**Kick-off: small servo humanoid robot for the teaching lab**

Our robotics lab needs a small servo humanoid robot for the walking-control course and for open days. It is a 300 mm desktop machine with 21 driven axes, which is what our motion software addresses. We build it ourselves, one this year.

**What it does**
- Walks and turns on a flat table, squats and waves. It holds stored poses for a minute, some of them on one leg.
- Carries 30 g taped to each hand. It need not grip.
- Senses its own attitude for the balance exercises.

**Limits**
- It stands in a cupboard with 340 mm clear height.
- It weighs at most 1.1 kg ready to run, so that a student can catch it in one hand.
- It runs from its own 7.4 V battery for 10 minutes of walking, and is charged without being opened.
- One switch cuts all drives without relying on software, and a fall must not press it.
- It will fall. Forward or backward, neither the head nor the attitude sensor may land first.
- Students replace any servo with hand tools and no soldering.
- It is used indoors, dry, at 15 to 30 °C.

**What we already have**

Use our stock of Futaba RS304MD bus servos:
- 35.8 × 19.6 × 25 mm over the output collar
- 0.49 N·m and 1 A at stall, 375°/s unloaded, 7.4 V
- round horn 17 mm across with four M2 holes on a 13 mm circle; single-arm horns are also in the drawer
- opposite the output, a hollow boss 6 mm across, through which the flat lead leaves

We have no drawing of the case's fixing holes.

**Money**

€400 for everything except the servos and our own hours. Processes and suppliers are open.

**Design reasoning**

**What one leg has to carry**

I size at the limit: 1.1 kg plus 60 g in the hands. The leg centres are 52 mm apart. On one leg with the trunk upright, the weight acts 26 mm inside the hip, so hip roll takes 1.16 × 9.81 × 0.026 = 0.30 N·m. The servo stalls at 0.49 N·m. For lasting torque I assume 40 % of that, 0.20 N·m, still to be tested. Upright is therefore possible for the moment of a step, but not for a held pose.

Upright would tip over anyway, because the sole reaches only 21 mm inward from the ankle. In one-legged poses the trunk leans 14° over the stance foot with that side's arm out. I estimate that this leaves 0.18 N·m.

In a 90° squat each shin leans 45°, so the knee lies 43 mm ahead of the ankle. With about 0.93 kg above the knees, each takes 0.93 / 2 × 9.81 × 0.043 = 0.20 N·m. That is the deepest squat to hold.

A 1.5:1 belt would raise the lasting hip torque to 0.30 N·m. It would also need pulleys, a second shaft and more bearings at each joint, which the budget doesn't favour. Every joint is driven directly.

**Twenty-one axes under 340 mm**

Each leg gets six axes, so that a foot can be placed at any angle and the robot can turn. Each arm gets three, the head two and the waist one. The elbow's axis is turned by 40°, which brings the hand in front of the chest.

The plain layout puts the roll servo above or below the pitch servo. The axes are then at least 19.6 + 0.4 + 1.6 = 21.6 mm apart, at both hip and ankle. With the same thigh and shin, that makes the robot about 347 mm tall, too much for the cupboard. Instead, the roll servo lies behind the pitch servo in one block and their axes cross. The block is 53.5 mm deep, and the robot stands 303 mm tall. One block shape and its mirror image serve both hips and both ankles.

The waist servo stands between the two hip yaw servos in the pelvis, so it adds no storey of its own.

**Supporting the far end of each servo**

A link hung on the horn alone would put the 0.30 N·m on the servo's small output bearing. I support the joints in three ways.

- **Hip pitch, knee, ankle pitch, shoulder roll, elbow:** a second cheek runs on the hollow boss in an acetal bush. Over about 27 mm, the 0.30 N·m becomes a couple of 11 N. A ball bearing would not pass the lead's 8.8 mm plug; a bush can be slit to take the lead sideways.
- **Hip and ankle roll:** the boss faces into the block. A brass stud in the block's front wall carries an acetal disc with the servo horn's hole pattern.
- **Waist, hip yaw, shoulder pitch:** there is no room for a second cheek, so a greased acetal ring surrounds the horn. At the hip, the servo's half width of 9.8 mm turns the moment into 0.30 / 0.0098 = 31 N between ring and horn screw. Standard steel shims set the end play to 0.03 to 0.08 mm, which printed faces can't hold.

Neck and head are light and hang on their horns alone.

**Feet that use the ankle's torque**

At stall the ankle can move the ground force by 0.49 / (1.16 × 9.81) = 43 mm. The sole reaches 67.5 mm forward and 52 mm back, so its ends aren't the limit. It is 44 mm wide, which leaves 10 mm between the feet.

**A trunk that takes the fall**

The battery lies in front of the shoulder servos and the controller behind them. The chest's back stands 2 mm further out than the head's. In a forward fall the crowned chest cover lands with the attitude module still about 3 mm off the table. The switch sits in a well 5.6 mm deep in the back.

**Shells from one printer**

For one robot, moulds are out of the question. Bent aluminium brackets were the real alternative, but 1.5 mm sheet weighs as much as 3.3 mm of PLA and still needs covers. I print 45 pieces in PLA, with servo walls of about 1.6 mm, floors of 2 mm and trunk covers of 1.2 mm. PLA suits a room at 30 °C and is cheap.

Printing shapes the pieces. Layers run along the arms and round the corner of the hip yokes, because prints are weakest between layers. Hidden windows have 45° gables and need no support. Loose cheeks sit on two spigots, one in a round socket and one in a slot 0.4 mm longer, so a small pitch error doesn't jam them. Bushes, rings, studs and free horns are turned, because they run against other parts.

**Power, stop and leads**

All 21 servos stalled would draw 21 A, so the pack is a protected 800 mAh one rated for 28 A. A 15 A fuse passes ordinary peaks of about 10 A. The switch holds the gate of the main transistor, so opening it, or a broken wire, cuts every drive.

Each servo's lead runs whole to its own keyed plug, on a controller in the chest or a hub behind the pelvis. Keyholes in floors and cheeks pass the plug. Four of each leg's six leads hang in a wrapped loop 129 mm long behind the hip; I estimate that the worst pose takes up 108 mm.

**Putting it together and taking it apart**

Each servo is addressed and centred first. The four blocks are built, then each leg: horn screws first, idler cheek second. The pelvis receives its servos, rings, shims and yokes, then the legs and the hub. The chest frame, shoulders, neck, head, electronics, the battery with its guard and the arms follow, and the two rear covers close last. To change a servo, a student opens the joint and the rear cover, cuts the ties, unwraps the loom and draws the lead out with its plug. In a leg, a roll servo's screws lie behind the pitch servo, so there the block leaves the leg and the pitch servo comes out first. The smooth caps over the arm screws are held by a dab of hot glue and prise off.

**Check against the brief**

- **Height, 340 mm:** met, 303 mm with the head level and the arms down.
- **21 axes from stock servos:** met. The case's fixing holes are assumed at 15 × 31.2 mm and must be measured before printing.
- **Mass, 1.1 kg:** to be weighed. My budget was 850 g; adding up the pieces gives nearer 995 g, without extra wiring.
- **Walking, turning, squatting, poses for a minute:** to be tested. The leaning pose and the 90° squat sit at or near the assumed lasting torque. On one leg, the knee passes it at an estimated 37° of bend. To hold deeper ones, the knee must be geared down; the lab has yet to say whether it needs any.
- **30 g per hand:** to be tested. An arm held level needs about 0.07 N·m at the shoulder.
- **Attitude sensing:** to be tested; an inertial module stands on a post beside the head.
- **10 minutes:** to be tested. 0.8 Ah at an estimated 3 A gives 16 minutes, less what the low-voltage cut-off leaves.
- **Charging closed:** met; both battery plugs hang outside.
- **Stop:** met in the circuit as specified, but its fuse and transistor aren't drawn on the controller board yet and must be placed before it is ordered. The rocker stays below the back's face in a fall on a flat table. A transistor that fails shorted would defeat it; the outside battery plug is the second way. There are no brakes, so the robot sags when power goes.
- **Falls:** met by geometry for straight falls with the head level. Other falls are to be tested.
- **Servo change without soldering:** to be tested. Nothing is soldered at the robot, but each spare's lead must first be made to length and plugged on the bench. So that no student has to solder there, twelve spares are made along with the robot's own leads and kept labelled: one for each kind of joint, with the longer of its two sides' leads. With the 21 in the robot that takes 33 servos, and the lab must still count whether its stock holds so many.
- **15 to 30 °C:** to be tested where a loaded servo warms its PLA pocket. If the pocket nears 55 °C, where PLA starts to soften, that piece must be printed in PETG.
- **€400:** not costed; the parts, boards and filament must be priced before anything is bought. Stock servos, direct drive, one printer and a shared block shape serve it.

**The battery lies where the robot lands**

The lithium pack sits behind the 1.2 mm cover that takes every forward fall, and a crushed cell can catch fire. The cover alone would pass the blow on to the pack. A 2 mm aluminium guard therefore stands between them, screwed to four pads of the chest frame. The foam that steadies the pack is glued to the guard, and the cover touches neither.

I size the guard for a blow of 50 times the robot's weight, 1.16 × 9.81 × 50 = 570 N. In the middle of the 40 mm between its upper pads, I estimate that this bends it by 0.4 mm, while the foam leaves 1.4 mm. Spread over the guard's full 44 mm height, the blow stresses it to about 195 MPa. That needs 6061 in the T6 temper, which yields at about 275 MPa; the temper isn't in the model yet. At the top edge less metal carries the blow, and that case must be worked out before the thickness is settled. A PLA plate as thick would bend by about 7 mm and press on the pack. The guard is painted, so that it can't short a bared lead. The two arms that hold its top reach out over the battery and are printed on support.

How hard a fall really strikes is still to be tested: before release, the guard must be drop-tested with a dummy pack.

design.py (build123d, millimetres) builds the pieces and their assembly, and ends with product, the parts list, where each made piece names the folder of its shop programs. Its other words: bodies: what moves as one, the first standing still; joins: how the copies of a body hold; joints: a tree, each at 0 in the pose drawn; cables: drawn only; order: each copy with the way it comes from, and how far; show: about six seconds of the product at work; yearly: how many are made in a year; spec: the ratings, loads, sizes and flows of such a product; drives: what moves each axis; tools: tool points with their payload; balances: it walks, flies, swims or balances. Part 1 of 3:

FILE: design.py
"""A 300 mm desktop humanoid: 21 bus servos in printed shells. It faces -y; its left side is +x."""
import functools
import math
from collections import defaultdict

from build123d import *


X, Y, Z = Vector(1, 0, 0), Vector(0, 1, 0), Vector(0, 0, 1)
LEFT, RIGHT = 1, -1
SIDES = {LEFT: "left", RIGHT: "right"}

# Skeleton
ANKLE_Z, SHIN, THIGH = 20, 61, 62
HIP_Z = ANKLE_Z + SHIN + THIGH
HIP_X = 26
YAW_Y = 18  # waist and hip yaw axes, behind the legs' pitch axes
CHEST_Y = 12  # neck and shoulder axes
SHOULDER_X, SHOULDER_Z = 52.5, 230.5
ELBOW_AT, ELBOW_TWIST = (-2, 0, -47), 40  # from the shoulder; the elbow's axis is turned in
HEAD_AT = (0, 20, 24.8)  # head pitch axis, from the neck servo's face
KNEE_CAP_TILT = 14
KNUCKLES = (7.5, 0, -66)

WAIST_TURN = -2
TOES_OUT = {LEFT: 7, RIGHT: 5.5}
ARM_FORWARD = {LEFT: 10, RIGHT: 15}
ARM_OUT = {LEFT: 29, RIGHT: 25}
ELBOW_BENT = {LEFT: 28, RIGHT: 20}
SWAY, LEAN, ANKLE_LEAN = 9, 14, 6  # in a step: the legs' sway, the trunk's lean over the stance foot, and the ankle's share of that

# Futaba RS304MD: 35.8 x 19.6, and 25 over the collar. Its origin is on the output axis, in the top face.
SERVO_L, SERVO_W, SERVO_H, SERVO_R = 35.8, 19.6, 23, 3
NOSE = SERVO_W / 2
TAIL = SERVO_L - NOSE
COLLAR_D, COLLAR_H, SPLINE_D = 11, 2, 6
BOSS_D, BOSS_H, BOSS_BORE = 6, 5, 3.8  # hollow idler boss, through which the lead leaves
CORNER_IN, CORNER_DEPTH = 2.3, 5
NOSE_HOLES = [(CORNER_IN - NOSE, k * (NOSE - CORNER_IN)) for k in (1, -1)]
TAIL_HOLES = [(TAIL - CORNER_IN, k * (NOSE - CORNER_IN)) for k in (1, -1)]
HORN_D, HORN_T, HORN_FACE, HORN_PCD = 17, 2.7, 5, 13
HUB_D, HUB_H = 7.6, 1
HORN_HOLES = [(a * HORN_PCD / 8 ** 0.5, b * HORN_PCD / 8 ** 0.5) for a in (1, -1) for b in (1, -1)]
LEVER_L, LEVER_W, LEVER_T = 21.3, 6, 2  # single-arm horn of the head servo
CASE_SCREW_SEAT, CASE_SCREW_D, CASE_SCREW_DEPTH = -1.3, 1.6, 5.5  # the lid's own screws

# Printed walls, fits and holes
WALL, FLOOR, FIT, GAP, LEAD_IN = 1.6, 2, 0.2, 0.5, 0.4
COVER_T = 1.2  # the trunk's three covers are three beads thick
CUP = NOSE + FIT + WALL  # half the width of a wall round a servo
CLEAR_D, PILOT_D, COUNTERBORE_D, SINK_D, PEG_D, PEG_H = 2.3, 1.6, 4.4, 4.5, 3.8, 2
SCREW_SEAT, LUG_SEAT = HORN_FACE + 2.4, HORN_FACE + 2  # over the servo's face: the screws take the horn's whole thickness
SPIGOT_D, SPIGOT_H, CHEEK_GRIP, PILOT_DEPTH = 4.4, 1.2, 3, 6  # where a loose cheek is screwed on
SLOT_FLOAT = 0.4  # of two sockets that locate a print, the second is so much longer than it is wide
FACE = (SERVO_H + FLOOR) / 2  # a servo's top face, from the middle of its fork
FORK = FACE + GAP  # the cheeks' inner faces
BUSH_D, BUSH_L, BUSH_FLANGE_D, BUSH_FLANGE_T, BUSH_BORE, BUSH_FLOAT = 9, 3.2, 12, 1, 6.2, 0.3
STUD_D, STUD_L, STUD_HEAD_D, STUD_HEAD_T = 5.95, 7.3, 8, 1
FREE_HORN_T, FREE_HORN_BORE, FREE_HORN_SUNK = 4, 6, 1.2
PLUG_WAY, BUSH_SLIT = (10, 4.2), 1.5  # a servo's plug passes floors and cheeks, and its flat lead the bush's slit
RING_BORE, RING_EDGE, YAW_RING_D, SHOULDER_RING_D = HORN_D + FIT, 0.3, 25, 22  # thrust rings round the horns that have no idler
RING_PILOT, RING_RELIEF = 1, 0.4  # the pelvis pilots its rings by their rims and stands back from their faces
RING_RUN_OUT = 7  # half the width over which a ring's recess breaks squarely through a wall, so that it leaves no feather edge
SHIM_D, SHIM_BORE, SHIM_T, RING_PLAY = 24, HORN_D + 0.06, 0.5, 0.05  # DIN 988 shims, 17 x 24, set each ring's end play
LEAD_D, LEAD_W, LOOM_D = 1.2, 3.6, 6.5  # a servo's flat lead; a leg's four, stacked, need 5.5 bare and 6.5 in their spiral wrap
CAP_T, CAP_PEG_H, CAP_SEAT = 1.2, 1.2, SCREW_SEAT + FIT  # smooth caps over the arms' horn screws

# Hip and ankle block: pitch servo in front, roll servo behind it
BLOCK_FRONT, BLOCK_OUTER, BLOCK_END, BLOCK_R = -14, 11.5, 28, 3
ROLL_FACE = 40.5
BLOCK_RELIEF, BLOCK_RELIEF_Z = (17, 13), -11  # width, height; top: inside the front wall, below the pivot stud
LEAD_WAY, LEAD_GROOVES = 4, (32, 26)
FREE_HORN_Y = BLOCK_FRONT + FREE_HORN_SUNK - GAP
LUG_FRONT, LUG_BACK, LUG_R = -20.5, -14.8, 10
ROLL_ROOM = 17  # radius that the block sweeps as it rolls, with its gap
REAR_CHEEK_T = 8.5
YOKE_W, YOKE_TOP, YOKE_CHIN, YOKE_R, YOKE_ARCH = 21, 23.5, -7.6, 8, 18.4
YOKE_SCREWS = [(k * 6.5, 20.3) for k in (1, -1)]

# Limb skins, as rows: z, x from, x to, y from, y to, corner radius
THIGH_R = 12
THIGH_ROWS = [(0, -20, 20.6, -12, 12, 3), (-7, -20, 20.6, -12, 12, 3), (-14, -19.7, 20.6, -12, 12, 3), (-21, -18.9, 20, -12, 12, 3),
              (-28, -17.4, 18.4, -12, 12, 3), (-34, -15.4, 15.9, -12, 12, 3), (-40, -12.8, 12.8, -12, 11.8, 3), (-45, -12.2, 12.2, -12, 11.5, 2.5),
              (-51, -12.2, 12.2, -12, 11, 2.5), (-58, -12.2, 12.2, -12, 10, 2.5)]
THIGH_CROTCH, THIGH_SEAM_X, THIGH_SEAM_Z = -31, -7.5, -47
THIGH_SCREWS = [(k * 5, -42.5) for k in (1, -1)]
THIGH_LINE_X, LINE_W, LINE_DEPTH = 5, 0.5, 0.3  # fine seam down the waist and over the knee cap
LOOM_AT = (-17.8, 23, -12)  # the leg's loom is tied here, behind the inner cheek and clear of the other leg's
EYE_T, EYE_SLOT = 3.6, (3.2, 2)  # the eye for that tie: its thickness and its slot
HIP_BACK, HIP_OUT, ANKLE_SWING = 30, 45, 55  # bridges and yoke are relieved for these angles
ARCH_R, ARCH_RISE = 35, 2.4
KNEE_R, ANKLE_R = 14, 11
SHIN_ROWS = [(0, 20.4, -14, 14), (-9, 20.4, -14.5, 13.4), (-18, 20.4, -15, 13), (-27, 20.6, -15, 14.8), (-36, 21.4, -14.8, 17),
             (-45, 22.6, -14, 16.5), (-53, 23.4, -13, 14.2), (-SHIN, 23.5, -11.4, 11.4)]  # z, outer face, y from, y to
SHIN_INNER, SHIN_RIM, SHIN_RECESS = 19.6, 3, 2.4
SHIN_STEP, SHIN_STEP_Z = 1.5, -37  # the outer cheek is thinner beside the ankle block
TAPE_Y, TAPE_Z, TAPE_T, TAPE_FOOT = (-4, 9.6), (-33, -19), 0.3, 2.4
SHIN_BRIDGE = [(-14.5, -16.5), (-1.8, -16.5), (-12.3, -31.5), (-14.5, -31.5)]
SHIN_SCREWS = [(-7.5, -19.7), (-11, -24.6)]

# Foot, from the ankle's centre
FOOT_W, FOOT_X, TOE_Y, HEEL_Y, TOE_R, HEEL_R, SOLE_T = 44, 1, -67.5, 52, 11, 15, 2.6
HEEL_TAPER = 2.5
INSTEP_ROWS = [(TOE_Y - 1, 9.4), (-44, 10.8), (-8, 11.6)]  # y, height of the crown
WELL_Y, RIM_W, RIM_H, RIM_END = -18.5, 2.5, 5.4, 32
DIMPLES, DIMPLE_L, DIMPLE_DEPTH = [(-15.5, -6), (7, 19)], 18, 1.6  # under the shin's cheeks, for the ankle's roll
HEEL_W, HEEL_H = 32, 9
HEEL_SCREWS = [(k * 12.6, -13.8) for k in (1, -1)]

# Pelvis
PELVIS_W, PELVIS_FRONT, PELVIS_BACK, PELVIS_Z, PELVIS_TOP = 76.4, -10, 30, 167, 193
PELVIS_BAND = (172.5, 185)
PELVIS_WINDOW, PELVIS_WINDOWS_AT = (12.5, 18), [(y, 171) for y in (2.5, 17.5)]  # width, height; y, sill: in the walls between the three servos
YAW_FACE = PELVIS_TOP - FLOOR - SERVO_H
BOARD_T, STANDOFF, STANDOFF_D = 1.6, 3.5, 5.5
HUB_W, HUB_HEIGHT, HUB_Z = 61, 22, 180.2
HUB_HOLES = [(-26, -7.8), (26, -7.8), (0, 7.8)]
BAY_HALF, BAY_BACK, BAY_MOUTH = 36.8, 60, 27  # the hub's bay behind the pelvis, and the half width of its open top
BAY_SCREWS = [(k * 32.9, 171.4) for k in (1, -1)]
LEG_WAY, LEG_WAY_W = (16, 54), LOOM_D + GAP  # where each leg's loom enters the bay, outside the sweep of the hip yoke
SIDE_WAY, WAIST_WAY = (183, 50, 3.6), (7, 42)  # ways of the hip roll leads (height, depth, width) and of the waist's (width, depth)
YAW_LEAD_TURN, LIPS_AT, LIPS_H, LIPS_MOUTH = 15, (11.6, 15), 2.2, 2  # two lips hold each hip yaw lead down, behind its bend
FEED_TIE_AT, FEED_TIE_ROOM, SADDLE = (0, 46, 171.5), (7.4, 3.6), (3.6, 1.4)  # the feed is tied down on a saddle (width, thickness)
HEAD_SUNK = 2  # screw heads lie this deep in the two rear covers

# Chest
FRAME_Z, FRAME_T, FRAME_X, FRAME_FRONT = 196, 3.6, 31, -12.5
GROOVE_R, GROOVE_FRONT, GROOVE_H, GROOVE_ROOF = (HIP_X - 5, HIP_X + 3.6), -5, 4.2, 1.4  # over the hip yaw servos' bosses and leads
TOWER_D, TOWER_X, TOWER_TOP = 24, 6.6, 246.4
TOWER_WINDOW, TOWER_WINDOW_AT = (12, 25), (19, 210)  # width, height; x, sill: in each tower's front and rear wall
CHEST_BOTTOM, CHEST_TOP, CHEST_HALF, CHEST_WIDEST, CHEST_R = 198, 249, 33, 34, 4.5
CROWN_Z = 229.5
CHEST_FRONT = -18.5  # in a forward fall the chest lands while the inertial module is still 3 off the floor
CROWN_ROWS = [(CHEST_FRONT - rise, share) for rise, share in ((0, 1), (2.8, 0.7), (4.5, 0.35), (5.1, 0.1))]  # y, share of the outline
CHEST_BACK, SEAM = 62, 0.2  # the back stands out beyond head, hub and heels, and takes a fall
SIDE_T = 2
SIDE_SCREWS = [(CHEST_Y, 202.2), (CHEST_Y, 243.6)]
DECK_SCREWS = [(k * x, 18.5) for k in (1, -1) for x in (17, 26)]
POST_SCREWS = [(18, 4), (25.6, 8.6)]  # staggered, so that no section of the foot has both counterbores
FRONT_TOP_SCREWS, FRONT_SIDE_SCREW, PAD_T = [(k * 6, -4) for k in (1, -1)], (-9, 203.5), 3.4
LEAD_NOTCH = (-5.6, 210)  # front and top of the notch for the battery's leads, behind the cover's side screw and open to its rim
BACK_SCREWS = [(-25, 202.4), (25, 202.4), (0, 244.5)]
BATTERY_SIZE, BATTERY_Z, BATTERY_ROOM = (53, 13, 30), 207, 0.6
FOAM_SIZE, FOAM_X, FOAM_SQUEEZED = (5, 2, 24), 16.8, 1.4
GUARD_BACK = -SEAM - BATTERY_SIZE[1] - FOAM_SQUEEZED  # the battery's guard keeps a fall's blow off the pack
GUARD_T, GUARD_HALF, GUARD_Z, GUARD_PADS = 2, 28, (200, 244), (18.4, 20)  # the last: inner edges of the frame's lower and upper pads
GUARD_SCREWS = [(k * x, z) for k in (1, -1) for x, z in ((21.4, 203.4), (24.4, 240.8))]
SWITCH_Z, SWITCH_CUT, SWITCH_WELL, SWITCH_SUNK = 223, (19.4, 13), (22, 16), 5.6  # in a well in the back, where a fall can't press it
FEED_WAY, BATTERY_WAY = (17, 41), (45, 203.6)  # notch in the chest's floor (half width, front); the battery's wires under the cover (y, top)
TIE_ROOM, TIE_W, TIE_T = (5, 3.2), 2.5, 1
CONTROLLER_Z, CONTROLLER_HALF, CONTROLLER_EDGES, CONTROLLER_NOTCH = 222, 30, (-20, 18.5), (7, 12.8)  # the notch passes the leads from the towers
CONTROLLER_HOLES, CONTROLLER_RESTS = [(k * 26.5, y) for k in (1, -1) for y in (-16.5, 15)], [(k * 10, -2) for k in (1, -1)]
SHOULDER_PLATE, SHOULDER_DISC_R, SHOULDER_R, SHOULDER_FRONT = (-17.8, -13.5), 16.5, 9.4, -FACE - CAP_SEAT
SHOULDER_CAP_PEGS = [(0, 0), (0, -13)]
SHOULDER_SCREWS = [(-14.9, k * 5.9) for k in (1, -1)]
ARM_CHEEK_T = 4
YAW_GAP, SHOULDER_GAP = FRAME_Z - PELVIS_TOP, SHOULDER_X + SHOULDER_PLATE[0] - FRAME_X - SIDE_T  # between a fixed and a turning link
YAW_RING_T, SHOULDER_RING_T = (gap - SHIM_T - RING_PLAY for gap in (YAW_GAP, SHOULDER_GAP))

# Neck and head
NECK_Z = 242
NECK_FACE = NECK_Z + FLOOR + SERVO_H
NECK_WINDOW, NECK_EARS = (12.6, 10.5), 1.8
TURRET_D, TURRET_Z, TURRET_TOP, TURRET_BASE = 17.6, 3, 15.4, (0.8, 6)  # heights over the neck servo's face
TURRET_SCREWS, TURRET_PEGS = HORN_HOLES[0::2], HORN_HOLES[1::2]  # behind and in front
UPRIGHT_W, UPRIGHT_FLANK, UPRIGHT_LIP = 13, 4, 6.6  # socket that holds the head servo's lever on all four sides, above its screw
HEAD_FACE, CHIN_R, HEAD_FLUTE_X = 11, 18, 4.6
IMU_W, IMU_H, IMU_AT, IMU_PITCH = 15.4, 25.4, (24.2, -9.2, 262.4), 2.54
IMU_HOLES = [(-4.9, k * 9.7) for k in (1, -1)]
POST_X, POST_TOP = (14.6, 28), 275.8
POST_T, POST_BUTTRESS = 3.4, NECK_FACE - 1  # the post stands as far back as the turning neck allows, and is thin where the turret passes
INSERT_D, INSERT_L, SENSOR_SCREW_D = 3.5, 3, 2.5
POST_FOOT, POST_SEAT = CHEST_TOP + 5.2, CHEST_TOP + 1.4

# Arms
ARM_ROWS = [(0, 10, 0.2, 3.8, 24.2, 1.2, 0), (-9, 10.2, 0, 6.6, 24.4, 1.6, 0), (-18, 10.2, -0.6, 10.4, 25, 2, 3), (-26, 10.2, -4, 12.6, 25, 2.5, 17),
            (-34, 10.4, -9.4, 10.4, 22.2, 2.5, 35)]  # z, centre x, centre y, thickness, depth, corner radius, twist
ELBOW_R, ELBOW_BRIDGE, BRIDGE_BOW, BRIDGE_R = 10.5, (15, 20.7), 2.6, 1.8
ELBOW_ROWS = [(z, FORK - 1, FACE + CAP_SEAT + CAP_T, -ELBOW_R, ELBOW_R, 2) for z in (6, 0)]
ELBOW_CAP_D = 18
ELBOW_SCREWS = [(k * 6, 17.9) for k in (1, -1)]
WRIST_Z, WINDOW_X, WINDOW_STEP = -38, -5, (1.5, 4.5)
GUARD_ROWS = [(-6, 20.5, 11.6), (-22, 21.5, 13), (WRIST_Z, 21.2, 13), (-56, 18.6, 10.5)]  # z, outer face, back
FINGER_LUMP = ((7.5, 1, -51.5), (23, 31, 29))  # centre, size
THUMB_LUMP = ((-6.3, -1, -48.5), (12.2, 24, 23))
HAND_HOLLOW = [(WRIST_Z + FLOOR, -8.5, 12.5, -8, 8, 2), (-61, 0.5, 12.5, -7, 8, 2)]  # floor, x from, x to, y from, y to, radius

# Sockets and wire pads on the boards
LEG_SOCKETS = {"hip yaw": (13.2, 8), "hip pitch": (24.6, 8), "knee": (13.2, 2.7), "hip roll": (24.6, 2.7), "ankle pitch": (13.2, -2.6), "ankle roll": (24.6, -2.6)}
ARM_SOCKETS = {"shoulder pitch": (12, 9.5), "shoulder roll": (24, 9.5), "elbow": (24, 4.2)}
HUB_SOCKETS = {"waist": (0, -1), **{f"{side} {joint}": (-s * x, y) for s, side in SIDES.items() for joint, (x, y) in LEG_SOCKETS.items()}}
CONTROLLER_SOCKETS = {"head pitch": (17, 15), "neck": (0, 9.5), **{f"{side} {joint}": (-s * x, y) for s, side in SIDES.items() for joint, (x, y) in ARM_SOCKETS.items()}}
SENSOR_SOCKET, SWITCH_SOCKET, FEED_SOCKET, HOST_SOCKET = (-16, 15), (-24, -1.2), (0, -16), (24.6, -6)
BATTERY_PADS, FEED_PADS = (-17, -16.5), (0, -8)
PAD_PITCH, SOCKET_PITCH, FEED_PITCH = 5.4, 2.5, 3.5
MOUNT_D, WIRE_HOLE_D, FEED_HOLE_D = 2.2, 1.75, 1.9
SOCKET_D, SOCKET_H, FEED_SIZE = 3.8, 8, (13.6, 5.3, 16)
HOST_REACH, HOST_W, HOST_H = (-1.4, 6.2), 13.9, 4.8


def seat(at, out, tail):
    """Where a servo or a horn sits: z along its output, x toward the long end of its case."""
    return Location(Plane(origin=at, x_dir=tail, z_dir=out))


def spots(at, points, z=0):
    return [at * Pos(x, y, z) for x, y in points]


def on(frame, places):
    return [frame * place for place in places]


def pitch_seat(side, tail=-Z):
    return seat(side * FACE * X, side * X, tail)


def knee_seat(side):
    return Pos(0, 0, -THIGH) * Rot(KNEE_CAP_TILT, 0, 0) * pitch_seat(side, -Y)


def elbow_frame(side):
    return Pos(side * ELBOW_AT[0], *ELBOW_AT[1:]) * Rot(0, 0, -side * ELBOW_TWIST)


def yaw_seat(side):
    return seat((side * HIP_X, YAW_Y, YAW_FACE), -Z, -Y)


def shoulder_seat(side):
    return seat((side * FRAME_X, CHEST_Y, SHOULDER_Z), side * X, -Z)


def joint_spots(side, x, points):
    """Screws that hold an inner cheek, on its mating face; z points out through the cheek."""
    return [seat((side * x, y, z), -side * X, Y) for y, z in points]


def rear_spots(y, points):
    return [seat((x, y, z), Y, X) for x, z in points]


WAIST_SEAT = seat((0, YAW_Y, PELVIS_TOP), Z, -Y)
NECK_SEAT = seat((0, CHEST_Y, NECK_FACE), Z, Y)
HEAD_SEAT = seat(HEAD_FACE * X, X, Y)
LEVER_SEAT = Pos(HEAD_AT) * seat(HEAD_FACE * X, X, -Z)
ROLL_SEAT = seat(ROLL_FACE * Y, Y, -Z)
FREE_HORN_SEAT = seat((FREE_HORN_Y - FREE_HORN_T + HORN_FACE) * Y, -Y, -Z)
STUD_SEAT = seat(-(NOSE + FIT) * Y, -Y, -Z)
ARM_SEAT = seat(-FACE * Y, -Y, -Z)
HUB_SEAT = seat((0, PELVIS_BACK + STANDOFF, HUB_Z), Y, -X)
CONTROLLER_SEAT = seat((0, TOWER_D + STANDOFF, CONTROLLER_Z), Y, -X)
IMU_SEAT = seat(IMU_AT, -Y, X)
GUARD_SEAT = seat((0, GUARD_BACK, 0), -Y, X)
SWITCH_SEAT = seat((0, CHEST_BACK - SWITCH_SUNK, SWITCH_Z), Y, -X)
LEVER_Z = COLLAR_H + FIT


# ---------------------------------------------------------------- features that the pieces share
def block(x, y, z, mode=Mode.ADD, at=Location()):
    """A rectangular pad or pocket between the given limits."""
    with Locations(at * Pos(sum(x) / 2, sum(y) / 2, sum(z) / 2)):
        Box(abs(x[1] - x[0]), abs(y[1] - y[0]), abs(z[1] - z[0]), mode=mode)


def both(half):
    return -half, half


def turned(*steps):
    """A solid of revolution about z through (diameter, z) steps."""
    with BuildPart() as solid:
        with BuildSketch(Plane.XZ):
            Polygon((0, steps[0][1]), *((d / 2, z) for d, z in steps), (0, steps[-1][1]), align=None)
        revolve(axis=Axis.Z)
    return solid.part


def bore(places, *steps, mode=Mode.SUBTRACT):
    """A stepped hole at each place, or a round boss."""
    tool = turned(*steps)
    with Locations(*places):
        add(tool, mode=mode)


def plan(plane, x0, x1, y0, y1, radius):
    with BuildSketch(plane) as sketch:
        with Locations(((x0 + x1) / 2, (y0 + y1) / 2)):
            RectangleRounded(x1 - x0, y1 - y0, radius)
    return sketch.sketch


def skin(rows, at=Location()):
    """The sections of a limb, for a loft."""
    return [plan(Plane(at * Pos(0, 0, z)), *size) for z, *size in rows]


def round_end(row, radius, trim):
    """Rows that close a cheek round its axis, from the tip inward; the rim draws in by trim at the two sides."""
    z, x0, x1, y0, y1, corner = row
    rows = []
    for angle in map(math.radians, (10, 24, 42, 65)):
        half, drawn = abs(radius) * math.sin(angle), 1 - math.sqrt(1 - math.cos(angle) ** 4)
        a, b = x0 + trim[0] * drawn, x1 - trim[1] * drawn
        rows.append((z + radius * math.cos(angle), a, b, -half, half, min(corner, 0.8 * half, 0.45 * (b - a))))
    return rows


def lump(centre, size):
    """Rows of a pillow-shaped lump of the fist, along y."""
    rows = []
    for along, share in ((-1, 0.3), (-0.94, 0.6), (-0.78, 0.85), (-0.5, 0.98), (0, 1), (0.5, 0.98), (0.78, 0.85), (0.94, 0.6), (1, 0.3)):
        w, h = size[0] * share / 2, size[2] * share / 2
        rows.append((along * size[1] / 2, -w, w, -h, h, 0.8 * min(w, h)))
    return skin(rows, Pos(centre) * Rot(90, 0, 0))


def plug_way(at, z):
    """A keyhole for a servo's plug"""
    block(both(PLUG_WAY[0] / 2), both(PLUG_WAY[1] / 2), z, Mode.SUBTRACT, at)


def servo_pocket(at, mouth=0, holes=TAIL_HOLES, reach=0.6, longer=0):
    """Room for a 35.8 x 19.6 case, with a lead-in, the hole for its boss and countersunk holes for two M2 screws"""
    size = (-NOSE - FIT, TAIL + FIT + longer, -NOSE - FIT, NOSE + FIT)
    wide = [v + math.copysign(LEAD_IN, v) for v in size]
    extrude(plan(Plane(at * Pos(0, 0, -SERVO_H)), *size, SERVO_R - 0.5), SERVO_H + reach, mode=Mode.SUBTRACT)
    if mouth is not None:
        loft(skin([(mouth - LEAD_IN, *size, SERVO_R - 0.5), (mouth, *wide, SERVO_R - 0.5 + LEAD_IN)], at), ruled=True, mode=Mode.SUBTRACT)
    bore([at * Pos(0, 0, -SERVO_H)], (BOSS_D + 0.6, -8), (BOSS_D + 0.6, -LEAD_IN), (BOSS_D + 0.6 + 2 * LEAD_IN, 0))
    plug_way(at * Pos(0, 0, -SERVO_H), (-8, 0))
    if holes:
        sunk_holes(floor_spots(at, holes), FLOOR, 6)


def floor_spots(at, holes=TAIL_HOLES):
    return [spot * Rot(180, 0, 0) for spot in spots(at, holes, -SERVO_H - FLOOR)]


def sunk_holes(places, depth, access):
    bore(places, (CLEAR_D, -depth), (CLEAR_D, (CLEAR_D - SINK_D) / 2), (SINK_D, 0), (SINK_D + FIT, 0), (SINK_D + FIT, access))


def pan_holes(places, depth, access):
    bore(places, (CLEAR_D, -depth), (CLEAR_D, 0), (COUNTERBORE_D, 0), (COUNTERBORE_D, access))


def pilots(places, depth=PILOT_DEPTH, d=PILOT_D):
    bore(places, (d, -depth), (d, -0.3), (d + 0.6, 0))


def horn_seat(at, face, fixing, access=6, pegs=HORN_HOLES):
    """The recess for the 17 mm horn, the pilot for its hub, and four holes on its 13 mm circle."""
    recess, hub = HORN_D + 2 * FIT, HUB_D + FIT
    top = HORN_FACE + HUB_H + FIT
    bore([at], (recess + 2 * LEAD_IN, face), (recess, face + LEAD_IN), (recess, HORN_FACE), (hub, HORN_FACE), (hub, top))
    if fixing != "pegs":
        bore([at], (COUNTERBORE_D, top), (COUNTERBORE_D, SCREW_SEAT + access))  # to the horn's centre screw
    if fixing == "pan":
        pan_holes(spots(at, HORN_HOLES, SCREW_SEAT), SCREW_SEAT - HORN_FACE, access)
    elif fixing == "sunk":
        sunk_holes(spots(at, HORN_HOLES, SCREW_SEAT), SCREW_SEAT - HORN_FACE, access)
    else:
        peg_holes(at, pegs)


def peg_holes(at, pegs=HORN_HOLES):
    """Blind sockets for the heads of the peg screws"""
    socket = PEG_D + 1.5 * FIT
    bore(spots(at, pegs, HORN_FACE), (socket + 0.2, 0), (socket, 0.3), (socket, PEG_H + FIT))


def bush_seat(at):
    return at * Pos(0, 0, -SERVO_H - FLOOR - BUSH_FLOAT) * Rot(180, 0, 0)


def idler_bore(at):
    """The seat of the idler bush in a loose cheek, and the way out for the lead"""
    flange, sleeve = BUSH_FLANGE_D + 0.6, BUSH_D + FIT
    bore([bush_seat(at)], (flange, 0), (flange, BUSH_FLANGE_T), (sleeve + 0.6, BUSH_FLANGE_T), (sleeve, BUSH_FLANGE_T + 0.3), (sleeve, BUSH_L + FIT),
        (BOSS_D + 1, BUSH_L + FIT), (BOSS_D + 1, 10))
    plug_way(bush_seat(at) * Rot(0, 0, 90), (0, 10))


def spigots(places):
    """Two spigots locate and clock a loose cheek; its tapping screws go into them"""
    bore(places, (SPIGOT_D, -0.5), (SPIGOT_D, SPIGOT_H - 0.3), (SPIGOT_D - 0.6, SPIGOT_H), mode=Mode.ADD)
    pilots([place * Pos(0, 0, SPIGOT_H) for place in places], PILOT_DEPTH + SPIGOT_H)


def socket_pair(places, width, depth):
    """A round socket locates a piece. The second is a slot that points at the first: it clocks the piece and leaves the pitch free"""
    first, second = places
    bore([first], (width, 0), (width, depth))
    with BuildSketch(Plane(second.position, first.position - second.position, Plane(second).z_dir)) as slot:
        SlotCenterToCenter(SLOT_FLOAT, width)
    extrude(slot.sketch, depth, mode=Mode.SUBTRACT)


def spigot_holes(places):
    socket_pair(places, SPIGOT_D + FIT, SPIGOT_H + FIT)
    socket_pair(places, CLEAR_D, CHEEK_GRIP)
    bore(places, (COUNTERBORE_D, CHEEK_GRIP), (COUNTERBORE_D, 14))


def windows(places, size, depth):
    """Lightening windows and reliefs in hidden walls; each has a 45 degree gable, and prints without support"""
    half, height = size[0] / 2, size[1]
    with BuildSketch(*map(Plane, places)) as cut:
        Polygon((-half, 0), (half, 0), (half, height - half), (0, height), (-half, height - half), align=None)
        fillet(cut.vertices(), 1)
    extrude(cut.sketch, depth, both=True, mode=Mode.SUBTRACT)


def cap_pegs(places):
    """They locate a cap, which a dab of hot glue holds, so that it can be prised off"""
    peg = COUNTERBORE_D - FIT
    bore(places, (peg - 0.6, -CAP_PEG_H), (peg, 0.3 - CAP_PEG_H), (peg, 0), mode=Mode.ADD)


def mirrored(part):
    with BuildPart() as other:
        add(part)
        mirror(about=Plane.YZ, mode=Mode.REPLACE)
    return other.part


def cross_recess(z, size):
    with Locations((0, 0, z)):
        Box(size, size / 4, size * 0.8, mode=Mode.SUBTRACT)
        Box(size / 4, size, size * 0.8, mode=Mode.SUBTRACT)


# ---------------------------------------------------------------- bought parts
def make_servo_case(bright_screws=False):
    with BuildPart() as case:
        extrude(plan(Plane.XY, -NOSE, TAIL, -NOSE, NOSE, SERVO_R), -SERVO_H)
        for z in (-5.5, -18):  # seams of lid, middle and bottom
            with BuildSketch(Plane.XY.offset(z)):
                with Locations((SERVO_L / 2 - NOSE, 0)):
                    Rectangle(SERVO_L + 1, SERVO_W + 1)
                    RectangleRounded(SERVO_L - 0.4, SERVO_W - 0.4, SERVO_R - 0.2, mode=Mode.SUBTRACT)
            extrude(amount=0.3, mode=Mode.SUBTRACT)
        block((TAIL - 5.2, TAIL - 4.6), both(NOSE), (-0.5, 0), Mode.SUBTRACT)  # groove across the lid
        bore([Location()], (COLLAR_D, 0), (COLLAR_D, COLLAR_H), mode=Mode.ADD)
        bore([Location()], (SPLINE_D + 0.1, -2.1), (SPLINE_D + 0.1, COLLAR_H))
        bottom = Pos(0, 0, -SERVO_H)
        bore([bottom], (BOSS_D - 0.6, -BOSS_H), (BOSS_D, 0.3 - BOSS_H), (BOSS_D, 0), mode=Mode.ADD)
        bore([bottom], (BOSS_BORE, -BOSS_H), (BOSS_BORE, 0))
        bore(spots(bottom, NOSE_HOLES + TAIL_HOLES), (2, 0), (2, CORNER_DEPTH))
        corners = NOSE_HOLES + TAIL_HOLES
        bore(spots(Location(), corners), (3.4, CASE_SCREW_SEAT), (3.4, 0))
        bore(spots(Location(), NOSE_HOLES if bright_screws else corners), (3, CASE_SCREW_SEAT), (3, -0.6), (2, -0.2), mode=Mode.ADD)
        if bright_screws:
            bore(spots(Location(), TAIL_HOLES), (CASE_SCREW_D, CASE_SCREW_SEAT - CASE_SCREW_DEPTH), (CASE_SCREW_D, 0))
    return case.part


def make_servo_output():
    """Spline, round horn and its centre screw."""
    under, top = HORN_FACE - HORN_T, HORN_FACE + HUB_H
    with BuildPart() as output:
        add(turned((SPLINE_D, -2), (SPLINE_D, under), (HORN_D, under), (HORN_D, HORN_FACE), (HUB_D, HORN_FACE), (HUB_D, top - 0.3), (HUB_D - 0.6, top)))
        bore(spots(Location(), HORN_HOLES), (2, under), (2, HORN_FACE))
        bore([Location()], (5, top - 1), (5, top))
        bore([Location()], (4, top - 1), (4, top - 0.6), (2.6, top - 0.1), mode=Mode.ADD)
    return output.part


def make_head_servo_output():
    """Spline with a single-arm horn."""
    with BuildPart() as output:
        add(turned((SPLINE_D, -2), (SPLINE_D, HORN_FACE - 0.4), (SPLINE_D - 0.8, HORN_FACE)))
        with BuildSketch(Plane.XY.offset(LEVER_Z)):
            with Locations((LEVER_L / 2, 0)):
                SlotCenterToCenter(LEVER_L, LEVER_W + 0.4)
            with Locations((LEVER_L, 0)):
                Rectangle(LEVER_W * 2, LEVER_W * 2, mode=Mode.SUBTRACT)
            with Locations((LEVER_L - 2, 0)):
                RectangleRounded(9.4, LEVER_W, 1)
            with Locations((LEVER_L, 0)):
                Circle(CLEAR_D / 2, mode=Mode.SUBTRACT)
        extrude(amount=LEVER_T)
    return output.part


def make_pan_screw(d=2, length=5):
    with BuildPart() as screw:
        add(turned((0.75 * d, -length), (d, 0.12 * d - length), (d, 0), (2 * d, 0), (2 * d, 0.36 * d), (1.2 * d, 0.8 * d)))
        cross_recess(0.8 * d, d)
    return screw.part


def make_sunk_screw(length=5):
    with BuildPart() as screw:
        add(turned((1.6, -length), (2, 0.2 - length), (2, (2 - SINK_D) / 2), (SINK_D, 0)))
        with BuildSketch():
            RegularPolygon(0.65, 6, major_radius=False)
        extrude(amount=-0.9, mode=Mode.SUBTRACT)
    return screw.part


def make_peg_screw(length=3):
    """Tightened in a horn; its head then keys the printed cheek"""
    with BuildPart() as screw:
        add(turned((1.5, -length), (2, 0.25 - length), (2, 0), (PEG_D, 0), (PEG_D, PEG_H - 0.2), (PEG_D - 0.3, PEG_H)))
        with BuildSketch(Plane.XY.offset(PEG_H)):
            RegularPolygon(0.75, 6, major_radius=False)
        extrude(amount=-1.1, mode=Mode.SUBTRACT)
    return screw.part


def make_tapping_screw(d=2, length=8):
    with BuildPart() as screw:
        add(turned((0.2 * d, -length), (d, 0.8 * d - length), (d, 0), (1.9 * d, 0), (1.9 * d, 0.48 * d), (1.3 * d, 0.83 * d)))
        cross_recess(0.83 * d, d)
    return screw.part


def make_insert():
    """Brass heat-set insert"""
    with BuildPart() as insert:
        add(turned((INSERT_D, -INSERT_L), (INSERT_D, 0)))
        bore([Location()], (SENSOR_SCREW_D, -INSERT_L), (SENSOR_SCREW_D, 0))
    return insert.part


def make_shim():
    """Turns with the horn, as the thrust ring's running face. It is drawn at the middle of the range that is stacked at assembly"""
    with BuildPart() as shim:
        with BuildSketch():
            Circle(SHIM_D / 2)
            Circle(SHIM_BORE / 2, mode=Mode.SUBTRACT)
        extrude(amount=SHIM_T)
    return shim.part


def make_battery():
    with BuildPart() as pack:
        Box(*BATTERY_SIZE, align=(Align.CENTER, Align.CENTER, Align.MIN))
        fillet(pack.edges(), 1.5)
    return pack.part


def make_foam_pad():
    """Drawn at its free thickness; the guard squeezes it by 30 % against the battery"""
    with BuildPart() as pad:
        Box(*FOAM_SIZE, align=(Align.CENTER, Align.MIN, Align.CENTER))
    return pad.part


def make_inertial_module():
    with BuildPart() as module:
        Box(IMU_W, IMU_H, BOARD_T, align=(Align.CENTER, Align.CENTER, Align.MIN))
        bore(spots(Location(), IMU_HOLES), (3, 0), (3, BOARD_T))
        with Locations((IMU_W / 2 - 1.4, 0, BOARD_T)):
            with GridLocations(0, IMU_PITCH, 1, 10):
                Hole(0.5)
        with Locations(*[(x, y, BOARD_T + 0.3) for x in (-2.6, 0.6) for y in (-5.4, -4, 4.2, 5.6)]):  # resistors and capacitors
            Box(1.6, 0.8, 0.6)
        with Locations((-0.8, -9.3, BOARD_T + 0.5)):  # regulator
            Box(1.6, 2.9, 1)
        with Locations((-4.9, 0, BOARD_T + 0.8)):  # tantalum capacitor
            Box(1.7, 3.3, 1.6)
    return module.part


def make_inertial_chip():
    with BuildPart() as chip:
        Box(3, 3, 1, align=(Align.CENTER, Align.CENTER, Align.MIN))
    return chip.part


def make_socket(pins=3):
    """A keyed JST EH header and its plug as one solid; only the header is soldered, and the plug pulls out"""
    half = (pins + 1) * SOCKET_PITCH / 2
    with BuildPart() as socket:
        block(both(half), both(SOCKET_D / 2), (0, 0.7 * SOCKET_H))
        block(both(half - 0.6), both(SOCKET_D / 2 - 0.4), (0, SOCKET_H))
        block(both(SOCKET_PITCH / 2), (SOCKET_D / 2 - 0.5, SOCKET_D / 2), (0.3 * SOCKET_H, SOCKET_H - 1), Mode.SUBTRACT)  # keyway
        bore([Pos((k - (pins - 1) / 2) * SOCKET_PITCH, 0, SOCKET_H) for k in range(pins)], (1.7, -1), (1.7, 0))
    return socket.part


def keyed_outline(width, depth):
    """An XT30 or MR30 housing across: two bevelled corners key it."""
    with BuildSketch() as outline:
        Rectangle(width, depth)
        chamfer(outline.vertices().group_by(Axis.X)[0], 1.4)
    return outline.sketch


def make_feed_socket():
    """An upright MR30 header and its plug as one solid; the plug pulls out"""
    width, depth, height = FEED_SIZE
    with BuildPart() as socket:
        extrude(keyed_outline(width, depth), height)
        block(both(width / 2 - 2), (depth / 2 - 0.4, depth / 2), (height - 5, height - 1), Mode.SUBTRACT)  # grip
        bore([Pos(k * FEED_PITCH, 0, height) for k in (-1, 0, 1)], (2.8, -1), (2.8, 0))
    return socket.part


def make_host_socket():
    """A keyed side-entry JST PH header, open toward +x"""
    with BuildPart() as socket:
        block(HOST_REACH, both(HOST_W / 2), (0, HOST_H))
        block((1, HOST_REACH[1]), both(HOST_W / 2 - 0.5), (0.6, HOST_H - 0.6), Mode.SUBTRACT)
        block((2, HOST_REACH[1]), both(HOST_W / 2 - 2.4), (HOST_H - 0.6, HOST_H), Mode.SUBTRACT)  # keyway
        with Locations((2.6, 0, HOST_H / 2)), GridLocations(0, 2, 1, 6):
            Box(3.4, 0.5, 0.5)
    return socket.part


def make_balance_plug():
    with BuildPart() as plug:
        block(both(4.1), both(2), (-7.7, 0))
        block(both(4.9), both(2.3), (-0.9, 0))
        with Locations(*[(k * 2.5, -2, -5.4) for k in (-1, 0, 1)]):  # windows of the contacts' barbs
            Box(1.1, 1.2, 2.8, mode=Mode.SUBTRACT)
    return plug.part


def make_power_plug():
    """A mated XT30 pair, hanging edge on."""
    with BuildPart() as plug:
        extrude(keyed_outline(10.2, 5.2), -16)
        for z in (-1, -10.5):  # grips
            for y in (2.2, -2.6):
                block((-3, 4), (y, y + 0.4), (z - 4, z), Mode.SUBTRACT)
        bore([Pos(k * 2.5, 0, z) for k in (1, -1) for z in (0, -15)], (3, -1), (3, 0))
    return plug.part


def tie_head(y):
    block(both(2.2), (y + 0.2, y + 4), (0, 4.4))


def make_cable_tie(room=TIE_ROOM):
    """Drawn tight round a bundle; when that is pulled, it bears on its saddle or on the wall that the bundle passes"""
    long, short = room
    with BuildPart() as tie:
        with BuildSketch():
            SlotOverall(long + 2 * TIE_T, short + 2 * TIE_T)
            SlotOverall(long, short, mode=Mode.SUBTRACT)
        extrude(amount=TIE_W)
        tie_head(short / 2)
    return tie.part


def make_thigh_tie():
    """Drawn tight round the loom and the lower bar of the thigh's eye"""
    r, x, y = LOOM_D / 2, EYE_T / 2, -LOOM_D / 2 - WALL
    tangent = math.atan2(y, x) + math.acos(r / math.hypot(x, y))
    u, v = r * math.cos(tangent), r * math.sin(tangent)
    with BuildSketch() as room:
        with BuildLine():
            Polyline((-u, v), (-x, y), (x, y), (u, v))
            ThreePointArc((u, v), (0, r), (-u, v))
        make_face()
    with BuildPart() as tie:
        with BuildSketch():
            offset(room.sketch, TIE_T, mode=Mode.ADD)
            add(room.sketch, mode=Mode.SUBTRACT)
        extrude(amount=TIE_W)
        tie_head(r)
    return tie.part


def make_lead_tape():
    """Stuck in the shin's recess, over the ankle leads."""
    y0, y1 = TAPE_Y
    with BuildPart() as tape:
        with BuildSketch():
            ridge = [(0, y0), (0, y0 + TAPE_FOOT), (-SHIN_RECESS, y0 + TAPE_FOOT + 1), (-SHIN_RECESS, y1 - TAPE_FOOT - 1), (0, y1 - TAPE_FOOT), (0, y1)]
            middle = (y0 + y1) / 2
            over = [(x - TAPE_T, y + math.copysign(TAPE_T, y - middle) * (y0 < y < y1)) for x, y in ridge]
            Polygon(*over, *ridge[::-1], align=None)
        extrude(amount=(TAPE_Z[1] - TAPE_Z[0]) / 2, both=True)
    return tape.part


def make_switch_housing():
    """KCD1 rocker switch, for a 13 x 19.4 window"""
    with BuildPart() as housing:
        extrude(plan(Plane.XY, -10.5, 10.5, -7.5, 7.5, 1), 2)
        chamfer(housing.faces().sort_by(Axis.Z)[-1].edges(), 0.5)
        block(both(9.45), both(6.35), (-12.5, 0))
        with BuildSketch(Plane.XZ):  # snap wedges
            Polygon((9.4, -0.8), (10.15, -2.9), (9.4, -8.1), align=None)
            mirror(about=Plane.YZ)
        extrude(amount=2.9, both=True)
        block(both(8.45), both(5.65), (-4.6, 2), Mode.SUBTRACT)
        with Locations(Location((0, 0, 1), (90, 0, 0))):
            Cylinder(0.65, 12.2, mode=Mode.SUBTRACT)
        with Locations((0, 0, -16.25), (-7, 0, -16.25)):  # 4.8 mm tabs
            Box(0.8, 4.8, 7.5)
    return housing.part


def make_switch_rocker():
    with BuildPart() as rocker:
        with BuildSketch(Plane.XZ):
            Circle(8.3)
            Polygon((0, 1.3), (8.3, 2.8), (8.3, -2), (-8.3, -2), (-8.3, 2.8), align=None, mode=Mode.INTERSECT)
        extrude(amount=5.5, both=True)
        with Locations(Rot(90, 0, 0)):
            Cylinder(0.6, 12.1)
    return rocker.part


# ---------------------------------------------------------------- turned pieces and boards
def make_idler_bush():
    with BuildPart() as bush:
        add(turned((BUSH_FLANGE_D, 0), (BUSH_FLANGE_D, BUSH_FLANGE_T), (BUSH_D, BUSH_FLANGE_T), (BUSH_D, BUSH_L - 0.3), (BUSH_D - 0.6, BUSH_L)))
        bore([Location()], (BUSH_BORE + 0.6, 0), (BUSH_BORE, 0.3), (BUSH_BORE, BUSH_L))
        block(both(BUSH_SLIT / 2), (0, BUSH_FLANGE_D), (0, BUSH_L), Mode.SUBTRACT)
    return bush.part


def make_thrust_ring(d, thickness):
    """Runs greased on its shim. A tilting moment presses on its rim and pulls on the horn's centre screw, and doesn't bend the spline"""
    with BuildPart() as ring:
        add(turned((d, 0), (d, thickness - 0.3), (d - 0.6, thickness)))
        bore([Location()], (RING_BORE, 0), (RING_BORE, thickness - RING_EDGE), (RING_BORE + 2 * RING_EDGE, thickness))
    return ring.part


def make_pivot_stud():
    with BuildPart() as stud:
        add(turned((STUD_HEAD_D, 0), (STUD_HEAD_D, STUD_HEAD_T), (STUD_D, STUD_HEAD_T), (STUD_D, STUD_L - LEAD_IN), (STUD_D - 2 * LEAD_IN, STUD_L)))
    return stud.part


def make_free_horn():
    """Has the servo horn's four M2 holes on 13 mm, and turns on the pivot stud"""
    with BuildPart() as horn:
        add(turned((HORN_D, 0), (HORN_D, FREE_HORN_T - 0.3), (HORN_D - 0.6, FREE_HORN_T)))
        bore([Location()], (FREE_HORN_BORE + 0.6, 0), (FREE_HORN_BORE, 0.3), (FREE_HORN_BORE, FREE_HORN_T))
        bore(spots(Location(), HORN_HOLES), (2, 0), (2, FREE_HORN_T))
    return horn.part


def make_hub_board():
    with BuildPart() as board:
        with BuildSketch():
            Rectangle(HUB_W, HUB_HEIGHT)
            with Locations(*HUB_HOLES):
                Circle(MOUNT_D / 2, mode=Mode.SUBTRACT)
            with Locations(FEED_PADS), GridLocations(PAD_PITCH, 0, 3, 1):
                Circle(WIRE_HOLE_D / 2, mode=Mode.SUBTRACT)
        extrude(amount=BOARD_T)
    return board.part


def make_controller_board():
    (low, high), (notch, floor) = CONTROLLER_EDGES, CONTROLLER_NOTCH
    half = [(CONTROLLER_HALF, low), (CONTROLLER_HALF, high), (notch, high), (notch, floor)]
    with BuildPart() as board:
        with BuildSketch() as outline:
            Polygon(*half, *((-x, y) for x, y in half[::-1]), align=None)
            fillet(outline.vertices(), 1)
            with Locations(*CONTROLLER_HOLES):
                Circle(MOUNT_D / 2, mode=Mode.SUBTRACT)
            with Locations(BATTERY_PADS), GridLocations(PAD_PITCH, 0, 2, 1):
                Circle(WIRE_HOLE_D / 2, mode=Mode.SUBTRACT)
            with Locations(FEED_SOCKET), GridLocations(FEED_PITCH, 0, 3, 1):
                Circle(FEED_HOLE_D / 2, mode=Mode.SUBTRACT)
        extrude(amount=BOARD_T)
    return board.part

# ---------------------------------------------------------------- legs: the left one's pieces, which the right one mirrors
@functools.cache
def make_block():
    """Left hip block; upside down it is the right ankle block."""
    wall = ROLL_FACE - SERVO_H - FLOOR
    with BuildPart() as body:
        with BuildSketch(Plane.YZ.offset(-FACE)) as side:
            Polygon((BLOCK_FRONT, CUP), (BLOCK_FRONT, -BLOCK_END), (CUP, -BLOCK_END), (wall, -TAIL), (ROLL_FACE - 1, -TAIL), (ROLL_FACE - 1, CUP), align=None)
            fillet(side.vertices().group_by(Axis.X)[0].sort_by(Axis.Y)[0], 5)
            fillet(side.vertices().group_by(Axis.X)[0].sort_by(Axis.Y)[-1], 1.5)
        extrude(amount=FACE + BLOCK_OUTER, dir=X)
        extrude(plan(Plane.XZ.offset(-50), -FACE, BLOCK_OUTER, -40, CUP, BLOCK_R), 70, mode=Mode.INTERSECT)
        extrude(plan(Plane.XY.offset(-40), -FACE, BLOCK_OUTER, BLOCK_FRONT, 60, 2), 60, mode=Mode.INTERSECT)
        servo_pocket(pitch_seat(LEFT), BLOCK_OUTER - FACE)
        servo_pocket(ROLL_SEAT, -1, None, longer=4)
        windows([seat((0, -NOSE - FIT, BLOCK_RELIEF_Z), Y, X)], BLOCK_RELIEF, -BLOCK_FRONT - CUP)
        sunk_holes(floor_spots(ROLL_SEAT, NOSE_HOLES), FLOOR, wall - BLOCK_FRONT)  # reached through the front wall, behind the lug
        bore([STUD_SEAT], (STUD_HEAD_D + FIT, 0), (STUD_HEAD_D + FIT, STUD_HEAD_T), (STUD_D + 0.15, STUD_HEAD_T), (STUD_D + 0.15, STUD_L))
        bore([seat(BLOCK_FRONT * Y, -Y, -Z)], (HORN_D + 4 * FIT, -FREE_HORN_SUNK), (HORN_D + 4 * FIT, 0))  # room for the free horn
        # The roll servo's lead and plug leave inward at the ankle, and outward at the hip
        block((-FACE, BLOCK_OUTER), (NOSE + FIT, wall), (3.5 - PLUG_WAY[0], 3.5), Mode.SUBTRACT)
        for x, end in zip(((-FACE, WALL - FACE), (NOSE, BLOCK_OUTER)), LEAD_GROOVES):
            block(x, (wall, end), both(LEAD_WAY / 2), Mode.SUBTRACT)
    return body.part


def make_block_mirrored():
    return mirrored(make_block())


def ring_seat(at, mouth, floor):
    """The recess that pilots a yaw ring"""
    room = YAW_RING_D + 2 * FIT
    bore([at], (room + 2 * LEAD_IN, mouth), (room, mouth + math.copysign(LEAD_IN, floor - mouth)), (room, floor))


def free_horn_seat(open_below=False):
    recess = HORN_D + 2 * FIT
    face = HORN_FACE - FREE_HORN_T + FREE_HORN_Y - LUG_BACK
    bore([FREE_HORN_SEAT], (recess + 0.6, face), (recess, face + 0.3), (recess, HORN_FACE), (STUD_D + 1, HORN_FACE), (STUD_D + 1, HORN_FACE + GAP))
    if open_below:
        block((-3, 12), both(12), (face, HORN_FACE), Mode.SUBTRACT, FREE_HORN_SEAT)


@functools.cache
def make_right_hip_yoke():
    with BuildPart() as yoke:
        with BuildSketch(Plane.YZ) as side:
            Polygon((LUG_FRONT, YOKE_CHIN), (LUG_BACK, YOKE_CHIN), (LUG_BACK, ROLL_ROOM), (-11, ROLL_ROOM), (-5, YOKE_ARCH), (4, YOKE_ARCH), (9, ROLL_ROOM),
                    (ROLL_FACE + GAP, ROLL_ROOM), (ROLL_FACE + GAP, YOKE_TOP), (LUG_FRONT, YOKE_TOP), align=None)
            fillet(side.vertices().group_by(Axis.X)[0].sort_by(Axis.Y)[-1], YOKE_R)
        extrude(amount=YOKE_W / 2, both=True)
        fillet(yoke.edges().filter_by(Axis.Y).group_by(Axis.Z)[0], 4.5)
        front = [e for e in yoke.edges() if e.center().Y < LUG_FRONT + 0.1 and e.center().Z < YOKE_TOP - YOKE_R - 1]
        fillet(front, 1.5)
        cheek = (0, FACE, THIGH_ROWS[0][2] + GAP, *both(THIGH_R + GAP), 3)  # the thigh swings into these scallops
        for turn in (0, 180):
            loft(skin(round_end(cheek, THIGH_R + GAP, (0, 3.6)) + [cheek], Rot(0, 0, turn) * Rot(0, -HIP_OUT, 0)), mode=Mode.SUBTRACT)
        with BuildSketch(Plane.YZ.offset(YOKE_W / 2), Plane.YZ.offset(-YOKE_W / 2)):  # blunts the scallops' lips
            Polygon((-12.5, ROLL_ROOM), (-7, YOKE_ARCH + 2), (7, YOKE_ARCH + 2), (12.5, ROLL_ROOM), align=None)
        extrude(amount=3.5, both=True, mode=Mode.SUBTRACT)
        yaw = Pos(-HIP_X, 0, -HIP_Z) * yaw_seat(LEFT)
        ring_seat(yaw, YAW_FACE - HIP_Z - YOKE_TOP, YAW_GAP)
        horn_seat(yaw, YAW_GAP, "sunk", 2)
        free_horn_seat(open_below=True)
        peg_holes(FREE_HORN_SEAT)
        spigots(rear_spots(ROLL_FACE + GAP, YOKE_SCREWS))
    return yoke.part


def make_left_hip_yoke():
    """The same, with four small holes through its front."""
    with BuildPart() as yoke:
        add(make_right_hip_yoke())
        bore(spots(FREE_HORN_SEAT, HORN_HOLES, HORN_FACE), (1.6, 0), (1.6, 4))
    return yoke.part


def make_hip_rear_cheek():
    with BuildPart() as cheek:
        with BuildSketch(Plane.XZ.offset(-ROLL_FACE - GAP)):
            Circle(YOKE_W / 2)
            Rectangle(YOKE_W, YOKE_TOP, align=(Align.CENTER, Align.MIN))
        extrude(amount=-REAR_CHEEK_T)
        chamfer(cheek.faces().sort_by(Axis.Y)[-1].edges(), 0.5)
        horn_seat(ROLL_SEAT, GAP, "pan")
        spigot_holes(rear_spots(ROLL_FACE + GAP, YOKE_SCREWS))
    return cheek.part


@functools.cache
def thigh_body():
    """Both cheeks and the waist, before the inner cheek is parted off."""
    with BuildPart() as body:
        loft(skin(round_end(THIGH_ROWS[0], THIGH_R, (4, 4)) + THIGH_ROWS))
        with BuildSketch(Plane.YZ):
            Polygon((-20, 20), (-20, THIGH_CROTCH), (0, THIGH_CROTCH), (20, THIGH_CROTCH - 20 * math.tan(math.radians(HIP_BACK))), (20, 20), align=None)
        extrude(amount=FORK, both=True, mode=Mode.SUBTRACT)
        with BuildSketch(Plane.XZ.offset(6)):
            with Locations((0, THIGH_CROTCH - ARCH_RISE + ARCH_R)):
                Circle(ARCH_R)
            Rectangle(2 * FORK, 2 * THIGH, mode=Mode.INTERSECT)
        extrude(amount=20, mode=Mode.SUBTRACT)
    return body.part


@functools.cache
def make_left_thigh():
    with BuildPart() as cap:
        extrude(plan(Plane(knee_seat(LEFT)), -CUP, TAIL + FIT + FLOOR, -CUP, CUP, 3.5), -2 * FACE)
        fillet(cap.faces().sort_by(Axis.X)[0].edges(), 1.2)
        fillet(cap.faces().sort_by(Axis.X)[-1].edges(), 0.8)
    with BuildPart() as thigh:
        add(thigh_body())
        block((-30, THIGH_SEAM_X), both(20), (THIGH_SEAM_Z - FIT, 20), Mode.SUBTRACT)
        add(cap.part)
        with BuildSketch(Plane(knee_seat(LEFT) * Pos(0, 0, THIGH_LINE_X - FACE))):
            with Locations((NOSE, 0)):
                Rectangle(TAIL, 2 * CUP + 2, align=(Align.MIN, Align.CENTER))
            with Locations(((TAIL + FIT + FLOOR - CUP) / 2, 0)):
                RectangleRounded(TAIL + FIT + FLOOR + CUP - 2 * LINE_DEPTH, 2 * (CUP - LINE_DEPTH), 3.2, mode=Mode.SUBTRACT)
        extrude(amount=LINE_W, mode=Mode.SUBTRACT)
        block((THIGH_LINE_X, THIGH_LINE_X + LINE_W), (-THIGH_R - 1, LINE_DEPTH - THIGH_R), (THIGH_SEAM_Z, THIGH_CROTCH), Mode.SUBTRACT)
        servo_pocket(knee_seat(LEFT))
        horn_seat(pitch_seat(LEFT), GAP, "sunk")
        spigots(joint_spots(LEFT, THIGH_SEAM_X, THIGH_SCREWS))
    return thigh.part


def make_right_thigh():
    return mirrored(make_left_thigh())


@functools.cache
def make_left_thigh_cheek():
    (x, y, z), (slot_w, slot_h) = LOOM_AT, EYE_SLOT
    low, root, tip = z + LOOM_D / 2, THIGH_R - 3, y + slot_w / 2 + FLOOR
    with BuildPart() as cheek:
        add(thigh_body())
        block((-30, THIGH_SEAM_X), both(20), (THIGH_SEAM_Z, 20), Mode.INTERSECT)
        with BuildSketch(Plane.YZ.offset(x)) as eye:  # the wrapped loom is tied under this eye
            with Locations((root, low)):
                Rectangle(tip - root, slot_h + 2 * WALL, align=Align.MIN)
            fillet(eye.vertices().group_by(Axis.X)[-1], 1.5)
            with Locations((y, low + WALL + slot_h / 2)):
                Rectangle(slot_w, slot_h, mode=Mode.SUBTRACT)
        extrude(amount=EYE_T / 2, both=True)
        idler_bore(pitch_seat(LEFT))
        spigot_holes(joint_spots(LEFT, THIGH_SEAM_X, THIGH_SCREWS))
    return cheek.part


def make_right_thigh_cheek():
    return mirrored(make_left_thigh_cheek())


def shin_skin(rows, knee_trim, ankle_trim):
    return skin(round_end(rows[0], KNEE_R, knee_trim) + rows + round_end(rows[-1], -ANKLE_R, ankle_trim)[::-1])


@functools.cache
def make_left_shin():
    """Outer cheek and bridge."""
    with BuildPart() as bridge:
        with BuildSketch(Plane.YZ.offset(-FORK)):
            Polygon(*SHIN_BRIDGE, align=None)
        extrude(amount=2 * FORK + 4, dir=X)
        with Locations(Location((0, 0, SHIN_BRIDGE[-1][1] + ARCH_RISE - 0.3 - ARCH_R), (90, 0, 0))):
            Cylinder(ARCH_R, 40, mode=Mode.SUBTRACT)
    with BuildPart() as shin:
        loft(shin_skin([(z, FORK, x, y0, y1, 2.8) for z, x, y0, y1 in SHIN_ROWS], (0, 4), (0, 7.5)))
        add(bridge.part)
        block((FORK - 1, FORK + SHIN_STEP), both(20), (-SHIN - 20, SHIN_STEP_Z), Mode.SUBTRACT)
        horn_seat(pitch_seat(LEFT), GAP, "sunk")
        horn_seat(Pos(0, 0, -SHIN) * pitch_seat(LEFT), GAP + SHIN_STEP, "sunk")
        spigots(joint_spots(LEFT, -FORK, SHIN_SCREWS))
    return shin.part


def make_right_shin():
    return mirrored(make_left_shin())


@functools.cache
def make_left_shin_cheek():
    with BuildPart() as cheek:
        loft(shin_skin([(z, -SHIN_INNER, -FORK, y0, y1, 2) for z, x, y0, y1 in SHIN_ROWS], (3, 0), (3, 0)))
        idler_bore(pitch_seat(LEFT))
        idler_bore(Pos(0, 0, -SHIN) * pitch_seat(LEFT))
        with BuildSketch(Plane.YZ.offset(SHIN_RECESS - SHIN_INNER)):  # the leads lie in this recess, inside a rim
            with BuildLine():
                front, back = [(y + SHIN_RIM, z) for z, _, y, _ in SHIN_ROWS], [(y - SHIN_RIM, z) for z, _, _, y in SHIN_ROWS]
                Spline(*front)
                ThreePointArc(front[-1], (0, SHIN_RIM - SHIN - ANKLE_R), back[-1])
                Spline(*back[::-1])
                ThreePointArc(back[0], (0, KNEE_R - SHIN_RIM), front[0])
            make_face()
        extrude(amount=2 * SHIN_RECESS, dir=-X, mode=Mode.SUBTRACT)
        spigot_holes(joint_spots(LEFT, -FORK, SHIN_SCREWS))
    return cheek.part


def make_right_shin_cheek():
    return mirrored(make_left_shin_cheek())


def instep(y, height):
    half, base = FOOT_W / 2 + 0.5, -ANKLE_Z - 1
    top = height - ANKLE_Z
    with BuildSketch(Plane.XZ.offset(-y).shift_origin((FOOT_X, y, 0))) as section:
        with BuildLine():
            Spline((-half, top - 6), (2.6 - half, top - 3.6), (-12, top - 1.1), (0, top), (12, top - 1.1), (half - 2.6, top - 3.6), (half, top - 6))
            Polyline((half, top - 6), (half, base), (-half, base), (-half, top - 6))
        make_face()
    return section.sketch
